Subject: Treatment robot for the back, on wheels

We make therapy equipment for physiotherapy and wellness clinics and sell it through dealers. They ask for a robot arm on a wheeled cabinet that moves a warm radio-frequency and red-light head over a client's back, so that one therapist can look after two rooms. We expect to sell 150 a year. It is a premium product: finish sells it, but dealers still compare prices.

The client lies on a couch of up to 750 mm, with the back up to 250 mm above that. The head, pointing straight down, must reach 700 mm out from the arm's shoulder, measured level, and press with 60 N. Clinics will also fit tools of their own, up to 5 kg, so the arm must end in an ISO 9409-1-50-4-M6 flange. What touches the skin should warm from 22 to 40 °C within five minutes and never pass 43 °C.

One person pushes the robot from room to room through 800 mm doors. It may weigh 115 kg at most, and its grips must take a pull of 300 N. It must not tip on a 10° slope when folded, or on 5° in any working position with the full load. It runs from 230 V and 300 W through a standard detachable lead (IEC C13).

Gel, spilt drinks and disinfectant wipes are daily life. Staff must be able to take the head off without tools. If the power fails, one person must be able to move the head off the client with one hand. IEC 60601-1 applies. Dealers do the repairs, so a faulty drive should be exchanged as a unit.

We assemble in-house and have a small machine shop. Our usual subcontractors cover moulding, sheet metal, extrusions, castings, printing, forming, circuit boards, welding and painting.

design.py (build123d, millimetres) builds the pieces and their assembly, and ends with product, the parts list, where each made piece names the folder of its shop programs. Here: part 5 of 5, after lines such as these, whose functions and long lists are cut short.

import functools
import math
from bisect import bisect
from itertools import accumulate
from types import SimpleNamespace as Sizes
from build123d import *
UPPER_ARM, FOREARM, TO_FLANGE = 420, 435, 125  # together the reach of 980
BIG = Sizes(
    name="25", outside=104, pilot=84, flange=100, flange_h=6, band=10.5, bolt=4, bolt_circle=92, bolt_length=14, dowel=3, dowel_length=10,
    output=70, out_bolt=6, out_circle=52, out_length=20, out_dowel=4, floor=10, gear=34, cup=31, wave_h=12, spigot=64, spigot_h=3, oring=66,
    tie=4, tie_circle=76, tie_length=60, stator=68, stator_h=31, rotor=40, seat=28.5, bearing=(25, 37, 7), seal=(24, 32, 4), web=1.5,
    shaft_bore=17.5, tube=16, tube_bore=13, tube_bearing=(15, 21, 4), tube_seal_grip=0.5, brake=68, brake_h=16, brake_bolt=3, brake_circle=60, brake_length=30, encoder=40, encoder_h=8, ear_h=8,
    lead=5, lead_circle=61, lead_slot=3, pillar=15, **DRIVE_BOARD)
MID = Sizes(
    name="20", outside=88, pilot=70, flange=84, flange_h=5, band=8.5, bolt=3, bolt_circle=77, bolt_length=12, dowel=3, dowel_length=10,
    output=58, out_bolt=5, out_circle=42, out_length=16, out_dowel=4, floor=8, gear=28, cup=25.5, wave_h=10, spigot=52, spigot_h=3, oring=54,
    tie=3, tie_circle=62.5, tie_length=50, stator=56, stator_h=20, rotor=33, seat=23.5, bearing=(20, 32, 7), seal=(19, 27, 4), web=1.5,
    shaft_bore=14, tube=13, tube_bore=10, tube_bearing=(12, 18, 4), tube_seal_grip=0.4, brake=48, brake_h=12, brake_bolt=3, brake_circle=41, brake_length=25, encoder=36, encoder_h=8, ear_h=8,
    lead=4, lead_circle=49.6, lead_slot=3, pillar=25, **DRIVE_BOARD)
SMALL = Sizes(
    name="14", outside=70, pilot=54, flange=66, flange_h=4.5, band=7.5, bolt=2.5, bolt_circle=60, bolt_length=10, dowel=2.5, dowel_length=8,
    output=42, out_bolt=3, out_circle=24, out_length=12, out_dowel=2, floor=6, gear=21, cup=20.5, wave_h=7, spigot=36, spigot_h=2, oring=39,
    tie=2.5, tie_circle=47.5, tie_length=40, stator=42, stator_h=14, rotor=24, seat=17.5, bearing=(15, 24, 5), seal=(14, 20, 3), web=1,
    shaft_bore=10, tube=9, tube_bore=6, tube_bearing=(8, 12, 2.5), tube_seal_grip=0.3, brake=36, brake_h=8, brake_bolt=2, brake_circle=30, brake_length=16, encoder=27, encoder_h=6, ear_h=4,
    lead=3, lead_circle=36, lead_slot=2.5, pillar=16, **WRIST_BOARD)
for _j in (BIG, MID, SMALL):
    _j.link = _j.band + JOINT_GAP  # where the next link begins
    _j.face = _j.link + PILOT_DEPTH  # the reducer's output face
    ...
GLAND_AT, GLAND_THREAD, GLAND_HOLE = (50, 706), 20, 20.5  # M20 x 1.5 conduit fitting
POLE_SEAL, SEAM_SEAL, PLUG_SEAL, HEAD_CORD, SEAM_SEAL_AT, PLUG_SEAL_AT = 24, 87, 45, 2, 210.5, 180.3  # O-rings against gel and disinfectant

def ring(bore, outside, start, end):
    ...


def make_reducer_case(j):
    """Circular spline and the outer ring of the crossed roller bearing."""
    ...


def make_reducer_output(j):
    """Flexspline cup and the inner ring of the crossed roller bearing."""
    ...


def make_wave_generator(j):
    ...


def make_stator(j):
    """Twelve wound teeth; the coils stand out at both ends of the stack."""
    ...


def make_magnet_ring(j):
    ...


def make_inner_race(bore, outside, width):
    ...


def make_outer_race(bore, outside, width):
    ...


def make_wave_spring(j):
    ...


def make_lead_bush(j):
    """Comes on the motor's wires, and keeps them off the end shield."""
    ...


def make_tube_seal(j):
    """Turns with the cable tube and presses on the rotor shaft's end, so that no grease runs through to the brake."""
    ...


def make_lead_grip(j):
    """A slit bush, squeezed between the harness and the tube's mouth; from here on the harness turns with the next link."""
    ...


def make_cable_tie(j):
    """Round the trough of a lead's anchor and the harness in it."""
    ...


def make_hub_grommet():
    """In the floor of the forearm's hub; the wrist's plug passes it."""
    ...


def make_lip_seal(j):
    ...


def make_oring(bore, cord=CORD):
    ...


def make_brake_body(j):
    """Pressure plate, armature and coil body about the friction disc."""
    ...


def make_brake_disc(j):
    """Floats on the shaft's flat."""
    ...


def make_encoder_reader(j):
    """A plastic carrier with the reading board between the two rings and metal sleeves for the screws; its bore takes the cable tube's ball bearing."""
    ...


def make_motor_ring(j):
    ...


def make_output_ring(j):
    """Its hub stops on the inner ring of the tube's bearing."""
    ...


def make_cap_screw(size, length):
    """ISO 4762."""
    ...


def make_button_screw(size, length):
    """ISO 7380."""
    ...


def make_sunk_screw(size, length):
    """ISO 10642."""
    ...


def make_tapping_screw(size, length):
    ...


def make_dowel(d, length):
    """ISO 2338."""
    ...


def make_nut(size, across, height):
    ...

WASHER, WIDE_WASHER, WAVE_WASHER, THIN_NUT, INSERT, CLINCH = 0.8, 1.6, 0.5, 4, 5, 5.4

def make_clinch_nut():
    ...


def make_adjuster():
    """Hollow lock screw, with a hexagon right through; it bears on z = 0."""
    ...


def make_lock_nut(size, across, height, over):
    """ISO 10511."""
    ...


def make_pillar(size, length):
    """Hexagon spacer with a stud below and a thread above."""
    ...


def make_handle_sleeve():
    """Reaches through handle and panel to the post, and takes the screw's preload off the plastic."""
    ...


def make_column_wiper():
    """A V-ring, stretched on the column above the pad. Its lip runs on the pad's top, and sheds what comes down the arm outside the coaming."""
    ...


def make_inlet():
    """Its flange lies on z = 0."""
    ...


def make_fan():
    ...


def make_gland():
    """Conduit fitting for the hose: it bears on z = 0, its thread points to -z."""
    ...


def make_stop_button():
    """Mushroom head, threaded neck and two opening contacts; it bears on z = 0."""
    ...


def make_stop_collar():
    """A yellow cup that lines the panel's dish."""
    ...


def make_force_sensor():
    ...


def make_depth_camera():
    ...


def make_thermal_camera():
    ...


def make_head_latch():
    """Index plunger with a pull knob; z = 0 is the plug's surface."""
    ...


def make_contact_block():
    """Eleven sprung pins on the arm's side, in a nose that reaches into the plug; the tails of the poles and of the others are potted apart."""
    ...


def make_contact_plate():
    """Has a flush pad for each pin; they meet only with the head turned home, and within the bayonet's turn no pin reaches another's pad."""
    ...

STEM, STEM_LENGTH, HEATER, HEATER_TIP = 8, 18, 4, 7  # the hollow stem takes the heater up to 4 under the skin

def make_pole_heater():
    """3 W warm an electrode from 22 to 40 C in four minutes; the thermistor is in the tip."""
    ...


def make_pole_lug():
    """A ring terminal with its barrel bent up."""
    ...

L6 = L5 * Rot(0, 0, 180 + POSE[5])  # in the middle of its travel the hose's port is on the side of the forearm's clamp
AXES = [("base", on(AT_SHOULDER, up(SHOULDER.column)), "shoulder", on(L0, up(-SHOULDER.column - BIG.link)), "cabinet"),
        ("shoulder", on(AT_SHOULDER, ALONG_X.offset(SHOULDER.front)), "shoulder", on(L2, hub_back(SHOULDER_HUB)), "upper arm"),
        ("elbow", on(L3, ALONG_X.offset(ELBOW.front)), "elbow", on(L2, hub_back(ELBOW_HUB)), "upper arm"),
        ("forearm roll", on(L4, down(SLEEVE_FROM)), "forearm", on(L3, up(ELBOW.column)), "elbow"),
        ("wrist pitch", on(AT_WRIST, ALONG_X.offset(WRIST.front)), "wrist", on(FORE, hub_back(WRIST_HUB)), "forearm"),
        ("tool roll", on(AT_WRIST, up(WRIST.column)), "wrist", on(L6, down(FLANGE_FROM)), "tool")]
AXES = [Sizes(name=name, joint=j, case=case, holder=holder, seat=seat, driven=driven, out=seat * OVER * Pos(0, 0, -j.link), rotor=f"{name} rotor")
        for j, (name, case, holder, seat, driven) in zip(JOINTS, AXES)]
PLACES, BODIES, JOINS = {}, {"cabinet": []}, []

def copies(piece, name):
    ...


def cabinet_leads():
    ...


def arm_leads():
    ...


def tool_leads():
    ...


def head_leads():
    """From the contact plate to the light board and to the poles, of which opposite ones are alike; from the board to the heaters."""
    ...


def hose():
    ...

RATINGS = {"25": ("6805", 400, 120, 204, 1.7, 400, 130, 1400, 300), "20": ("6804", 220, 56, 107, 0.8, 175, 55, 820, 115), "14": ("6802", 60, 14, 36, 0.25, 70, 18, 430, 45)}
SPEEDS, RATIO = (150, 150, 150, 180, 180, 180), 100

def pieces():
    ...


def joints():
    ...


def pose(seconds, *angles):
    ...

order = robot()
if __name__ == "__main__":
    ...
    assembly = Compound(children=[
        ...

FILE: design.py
        *copies(make_adjuster(), "Adjuster"),  # Adjuster
        *copies(ring(4, INSERT, -8, 0), "Insert M4x8"),  # Insert M4x8
        *copies(make_clinch_nut(), "Clinch nut M4"),  # Clinch nut M4
        *copies(make_column_wiper(), "Column wiper"),  # Column wiper
        *copies(make_inlet(), "Mains inlet"),  # Mains inlet
        *copies(make_lock_nut(3, 5.5, 2.4, 4), "Lock nut M3"),  # Lock nut M3
        *copies(make_fan(), "Fan"),  # Fan
        *copies(make_lock_nut(4, 7, 3.2, 5), "Lock nut M4"),  # Lock nut M4
        *copies(make_gland(), "Hose gland"),  # Hose gland
        *copies(make_nut(GLAND_THREAD, 24, 5), "Gland nut"),  # Gland nut
        *copies(make_hub_grommet(), "Hub grommet"),  # Hub grommet
        *copies(make_cable_tie(BIG), "Drive cable tie"),  # Drive cable tie
        *copies(make_cable_tie(SMALL), "Wrist cable tie"),  # Wrist cable tie
        *copies(make_force_sensor(), "Force sensor"),  # Force sensor
        *copies(make_depth_camera(), "Depth camera"),  # Depth camera
        *copies(make_thermal_camera(), "Thermal camera"),  # Thermal camera
        *copies(make_contact_block(), "Contact block"),  # Contact block
        *copies(ring(8.4, 16, 0, WAVE_WASHER), "Wave washer M8"),  # Wave washer M8
        *copies(make_nut(STEM, 13, THIN_NUT), "Thin nut M8"),  # Thin nut M8
        *copies(make_pole_lug(), "Pole lug"),  # Pole lug
        *copies(make_pole_heater(), "Pole heater"),  # Pole heater
        *copies(make_oring(POLE_SEAL, HEAD_CORD), "Pole seal"),  # Pole seal
        *copies(make_oring(SEAM_SEAL, HEAD_CORD), "Seam seal"),  # Seam seal
        *copies(make_oring(PLUG_SEAL), "Plug seal"),  # Plug seal
        *copies(make_contact_plate(), "Contact plate"),  # Contact plate
        *copies(make_head_latch(), "Head latch"),  # Head latch
        *copies(make_stop_collar(), "Stop collar"),  # Stop collar
        *copies(make_stop_button(), "Stop button"),  # Stop button
        *copies(make_handle_sleeve(), "Handle sleeve"),  # Handle sleeve
        *copies(make_magnet_ring(BIG), "Magnet ring 25"),  # Magnet ring 25
        *copies(make_inner_race(*BIG.bearing), "Inner ring 25"),  # Inner ring 25
        *copies(make_outer_race(*BIG.bearing), "Outer ring 25"),  # Outer ring 25
        *copies(make_inner_race(*BIG.tube_bearing), "Tube inner ring 25"),  # Tube inner ring 25
        *copies(make_outer_race(*BIG.tube_bearing), "Tube outer ring 25"),  # Tube outer ring 25
        *copies(make_lead_grip(BIG), "Lead grip 25"),  # Lead grip 25
        *copies(make_stator(BIG), "Stator 25"),  # Stator 25
        *copies(make_lip_seal(BIG), "Lip seal 25"),  # Lip seal 25
        *copies(make_wave_spring(BIG), "Wave spring 25"),  # Wave spring 25
        *copies(make_lead_bush(BIG), "Lead bush 25"),  # Lead bush 25
        *copies(make_oring(BIG.oring), "O-ring 25"),  # O-ring 25
        *copies(make_tube_seal(BIG), "Tube seal 25"),  # Tube seal 25
        *copies(make_reducer_case(BIG), "Reducer case 25"),  # Reducer case 25
        *copies(make_reducer_output(BIG), "Reducer output 25"),  # Reducer output 25
        *copies(make_wave_generator(BIG), "Wave generator 25"),  # Wave generator 25
        *copies(make_brake_body(BIG), "Brake body 25"),  # Brake body 25
        *copies(make_brake_disc(BIG), "Brake disc 25"),  # Brake disc 25
        *copies(make_motor_ring(BIG), "Motor encoder ring 25"),  # Motor encoder ring 25
        *copies(make_encoder_reader(BIG), "Encoder reader 25"),  # Encoder reader 25
        *copies(make_output_ring(BIG), "Output encoder ring 25"),  # Output encoder ring 25
        *copies(make_magnet_ring(MID), "Magnet ring 20"),  # Magnet ring 20
        *copies(make_inner_race(*MID.bearing), "Inner ring 20"),  # Inner ring 20
        *copies(make_outer_race(*MID.bearing), "Outer ring 20"),  # Outer ring 20
        *copies(make_inner_race(*MID.tube_bearing), "Tube inner ring 20"),  # Tube inner ring 20
        *copies(make_outer_race(*MID.tube_bearing), "Tube outer ring 20"),  # Tube outer ring 20
        *copies(make_lead_grip(MID), "Lead grip 20"),  # Lead grip 20
        *copies(make_stator(MID), "Stator 20"),  # Stator 20
        *copies(make_lip_seal(MID), "Lip seal 20"),  # Lip seal 20
        *copies(make_wave_spring(MID), "Wave spring 20"),  # Wave spring 20
        *copies(make_lead_bush(MID), "Lead bush 20"),  # Lead bush 20
        *copies(make_oring(MID.oring), "O-ring 20"),  # O-ring 20
        *copies(make_tube_seal(MID), "Tube seal 20"),  # Tube seal 20
        *copies(make_reducer_case(MID), "Reducer case 20"),  # Reducer case 20
        *copies(make_reducer_output(MID), "Reducer output 20"),  # Reducer output 20
        *copies(make_wave_generator(MID), "Wave generator 20"),  # Wave generator 20
        *copies(make_brake_body(MID), "Brake body 20"),  # Brake body 20
        *copies(make_brake_disc(MID), "Brake disc 20"),  # Brake disc 20
        *copies(make_motor_ring(MID), "Motor encoder ring 20"),  # Motor encoder ring 20
        *copies(make_encoder_reader(MID), "Encoder reader 20"),  # Encoder reader 20
        *copies(make_output_ring(MID), "Output encoder ring 20"),  # Output encoder ring 20
        *copies(make_magnet_ring(SMALL), "Magnet ring 14"),  # Magnet ring 14
        *copies(make_inner_race(*SMALL.bearing), "Inner ring 14"),  # Inner ring 14
        *copies(make_outer_race(*SMALL.bearing), "Outer ring 14"),  # Outer ring 14
        *copies(make_inner_race(*SMALL.tube_bearing), "Tube inner ring 14"),  # Tube inner ring 14
        *copies(make_outer_race(*SMALL.tube_bearing), "Tube outer ring 14"),  # Tube outer ring 14
        *copies(make_lead_grip(SMALL), "Lead grip 14"),  # Lead grip 14
        *copies(make_stator(SMALL), "Stator 14"),  # Stator 14
        *copies(make_lip_seal(SMALL), "Lip seal 14"),  # Lip seal 14
        *copies(make_wave_spring(SMALL), "Wave spring 14"),  # Wave spring 14
        *copies(make_lead_bush(SMALL), "Lead bush 14"),  # Lead bush 14
        *copies(make_oring(SMALL.oring), "O-ring 14"),  # O-ring 14
        *copies(make_tube_seal(SMALL), "Tube seal 14"),  # Tube seal 14
        *copies(make_reducer_case(SMALL), "Reducer case 14"),  # Reducer case 14
        *copies(make_reducer_output(SMALL), "Reducer output 14"),  # Reducer output 14
        *copies(make_wave_generator(SMALL), "Wave generator 14"),  # Wave generator 14
        *copies(make_brake_body(SMALL), "Brake body 14"),  # Brake body 14
        *copies(make_brake_disc(SMALL), "Brake disc 14"),  # Brake disc 14
        *copies(make_motor_ring(SMALL), "Motor encoder ring 14"),  # Motor encoder ring 14
        *copies(make_encoder_reader(SMALL), "Encoder reader 14"),  # Encoder reader 14
        *copies(make_output_ring(SMALL), "Output encoder ring 14"),  # Output encoder ring 14
        *copies(make_cap_screw(2, 8), "Cap screw M2x8"),  # Cap screw M2x8
        *copies(make_cap_screw(2, 16), "Cap screw M2x16"),  # Cap screw M2x16
        *copies(make_cap_screw(2.5, 6), "Cap screw M2.5x6"),  # Cap screw M2.5x6
        *copies(make_cap_screw(2.5, 10), "Cap screw M2.5x10"),  # Cap screw M2.5x10
        *copies(make_cap_screw(2.5, 40), "Cap screw M2.5x40"),  # Cap screw M2.5x40
        *copies(make_cap_screw(3, 8), "Cap screw M3x8"),  # Cap screw M3x8
        *copies(make_cap_screw(3, 10), "Cap screw M3x10"),  # Cap screw M3x10
        *copies(make_cap_screw(3, 12), "Cap screw M3x12"),  # Cap screw M3x12
        *copies(make_cap_screw(3, 25), "Cap screw M3x25"),  # Cap screw M3x25
        *copies(make_cap_screw(3, 30), "Cap screw M3x30"),  # Cap screw M3x30
        *copies(make_cap_screw(3, 35), "Cap screw M3x35"),  # Cap screw M3x35
        *copies(make_cap_screw(3, 50), "Cap screw M3x50"),  # Cap screw M3x50
        *copies(make_cap_screw(4, 5), "Cap screw M4x5"),  # Cap screw M4x5
        *copies(make_cap_screw(4, 6), "Cap screw M4x6"),  # Cap screw M4x6
        *copies(make_cap_screw(4, 10), "Cap screw M4x10"),  # Cap screw M4x10
        *copies(make_cap_screw(4, 14), "Cap screw M4x14"),  # Cap screw M4x14
        *copies(make_cap_screw(4, 16), "Cap screw M4x16"),  # Cap screw M4x16
        *copies(make_cap_screw(4, 20), "Cap screw M4x20"),  # Cap screw M4x20
        *copies(make_cap_screw(4, 60), "Cap screw M4x60"),  # Cap screw M4x60
        *copies(make_cap_screw(5, 16), "Cap screw M5x16"),  # Cap screw M5x16
        *copies(make_cap_screw(6, 20), "Cap screw M6x20"),  # Cap screw M6x20
        *copies(make_cap_screw(6, 25), "Cap screw M6x25"),  # Cap screw M6x25
        *copies(make_cap_screw(8, 16), "Cap screw M8x16"),  # Cap screw M8x16
        *copies(make_cap_screw(8, 35), "Cap screw M8x35"),  # Cap screw M8x35
        *copies(make_button_screw(2.5, 6), "Button screw M2.5x6"),  # Button screw M2.5x6
        *copies(make_button_screw(3, 8), "Button screw M3x8"),  # Button screw M3x8
        *copies(make_button_screw(3, 16), "Button screw M3x16"),  # Button screw M3x16
        *copies(make_button_screw(4, 10), "Button screw M4x10"),  # Button screw M4x10
        *copies(make_button_screw(4, 35), "Button screw M4x35"),  # Button screw M4x35
        *copies(make_button_screw(4, 10), "Panel screw M4x10"),  # Panel screw M4x10
        *copies(make_sunk_screw(3, 8), "Sunk screw M3x8"),  # Sunk screw M3x8
        *copies(make_sunk_screw(4, 16), "Sunk screw M4x16"),  # Sunk screw M4x16
        *copies(make_tapping_screw(2.2, 6.5), "Tapping screw 2.2x6.5"),  # Tapping screw 2.2x6.5
        *copies(make_tapping_screw(2.9, 13), "Tapping screw 2.9x13"),  # Tapping screw 2.9x13
        *copies(make_tapping_screw(2.9, 16), "Tapping screw 2.9x16"),  # Tapping screw 2.9x16
        *copies(make_tapping_screw(2.9, 25), "Tapping screw 2.9x25"),  # Tapping screw 2.9x25
        *copies(make_tapping_screw(4.2, 16), "Tapping screw 4.2x16"),  # Tapping screw 4.2x16
        *copies(make_dowel(2, 5), "Dowel 2x5"),  # Dowel 2x5
        *copies(make_dowel(2, 8), "Dowel 2x8"),  # Dowel 2x8
        *copies(make_dowel(2.5, 8), "Dowel 2.5x8"),  # Dowel 2.5x8
        *copies(make_dowel(3, 6), "Dowel 3x6"),  # Dowel 3x6
        *copies(make_dowel(3, 10), "Dowel 3x10"),  # Dowel 3x10
        *copies(make_dowel(4, 12), "Dowel 4x12"),  # Dowel 4x12
        *copies(make_dowel(4, 14), "Dowel 4x14"),  # Dowel 4x14
        *copies(make_dowel(6, 16), "Dowel 6x16"),  # Dowel 6x16
        *copies(make_dowel(6, 20), "Dowel 6x20"),  # Dowel 6x20
        *copies(make_pillar(2.5, 15), "Pillar M2.5x15"),  # Pillar M2.5x15
        *copies(make_pillar(2.5, 16), "Pillar M2.5x16"),  # Pillar M2.5x16
        *copies(make_pillar(2.5, 25), "Pillar M2.5x25"),  # Pillar M2.5x25
        *copies(make_pillar(3, 10), "Pillar M3x10"),  # Pillar M3x10
        *copies(make_pillar(4, 55), "Pillar M4x55"),  # Pillar M4x55
    ])
    product = {
        "name": "Back physiotherapy robot",
        "yearly": 150,
        "pieces": pieces(),
        "bodies": BODIES,
        "joins": JOINS,
        # The ranges are the bare arm's. Hose, cabinet and camera housing end some poses sooner, and the controller keeps clear of these
        "joints": joints(),
        "couples": [{"follows": a.rotor, "drive": a.name, "ratio": a.ratio, "between": [a.generator, a.output], "unit": True} for a in AXES],
        "drives": [{"joint": a.name, "by": [a.stator, a.magnets], "rated": RATINGS[a.joint.name][2], "peak": RATINGS[a.joint.name][3], "speed": speed, "brake": True}
                   for a, speed in zip(AXES, SPEEDS)],
        "tools": [{"on": "Tool flange-1", "at": (L6 * Pos(0, 0, TO_FLANGE)).position, "payload_kg": 5}],
        "rolls": {"along": [0, 1, 0], "wheels": [[f"wheel {k}", f"Castor wheels-{k}"] for k in range(1, 5)]},
        # 230 V, 300 VA: inlet with switch, fuses and filter, to the terminals, to both supplies; its earth goes to one stud on the rack and one on the frame.
        # 48 V, 7.3 A: drive supply, two contactors in series, then arm controller and RF generator. The controller keeps all drives and the generator together within 140 W.
        # Safe 48 V, 1 A: drive supply, both channels of the safety relay, arm controller. It alone feeds the brakes (0.1 A each) and the boards' gate drivers and logic.
        # The harness takes both rails and CAN from the controller through five cable tubes, from board to board. It is five loose, fine-stranded FEP cores in a braided sleeve,
        #   held at both ends of each tube; 175 degrees of twist stretch them by 0.1% at most. Its ferruled ends pass the tubes to terminals; its other ends are keyed plugs,
        #   with a pair in line under the elbow's and the wrist's cover. Each board feeds its brake, both its encoders (3.3 V) and its motor:
        #   9, 5 and 1.5 A rated, and 15, 10 and 4 A for a second, in sizes 25, 20 and 14, by PTFE wires of 1.5, 0.75 and 0.34 mm2 and plugs for 15, 15 and 6.5 A.
        # CAN: each of the controller's three ports has 120 R. The arm's bus ends in the 120 R of axis 6, whose jumper is closed, the others in the generator and the force sensor.
        # 24 V, 4.5 A: logic supply to safety relay, computer, arm controller, therapy board, release battery and both fans. The computer feeds and reads the screen (12 V),
        #   the start button (24 V), the scanner and, through the hose, both cameras (5 V); the controller so feeds and reads the force sensor.
        # Therapy: the computer sets the generator's power and reads its voltage, current and impedance over CAN. The therapy board enables it, gives the floating poles
        #   RF, pulses or nothing by a lead of their own, and by a second lead works heaters and light and reads each electrode's thermistor.
        #   At 41 C, with a thermistor's line or return open, or with the head not turned home, it cuts out without software, and stays off until the operator starts it anew.
        # Stop: both contacts of the stop button go to the safety relay, which drops both contactors, the safe rail and the therapy outputs.
        #   A lead from the arm controller resets it, through the contactors' mirror contacts.
        # Release: while a shrouded button, on the left or on the camera housing, is held, the battery feeds the safe rail through a diode in the controller. Without the 48 V no motor turns, and the brakes of
        #   axes 1 to 4 can't open, so the arm stays up. Only the wrist lets go: one hand swings the head off the patient, with or without mains, and the cart is rolled away.
        "cables": [hose(), *cabinet_leads(), *arm_leads(), *tool_leads(), *head_leads()],
        # The screws of cartridges and links go in with threadlocker.
        "order": order,
        "show": [{"light": True, "seconds": 0.1}, pose(0.6, -8, 19, -115, 14, -77, -32), pose(0.8, 42, 1, -100, 1, -74, -6), pose(0.5, 32, -14, -76, 3, -83, -16),
                 pose(0.6, -6, 0, -92, 13, -80, -28), pose(0.5, -36, -11, -80, 30, -86, -50), {"light": False, "seconds": 0.1},
                 pose(1, 0, -48, -8, -20, -88, -10), pose(1.8, 0, 88, -150, 0, -60, -20)],
        "spec": {"grams": 100000, "volts": 230, "watts": 300, "loads": [{"on": "Handle-1", "newtons": 300, "way": [0, 1, 0]}],
                 "hot": {f"Pole heater-{k}": 50 for k in range(1, 5)}, "mates": [["Tool flange-1", "PCD 50"], ["Screen bracket-1", "VESA 75"]]},
    }
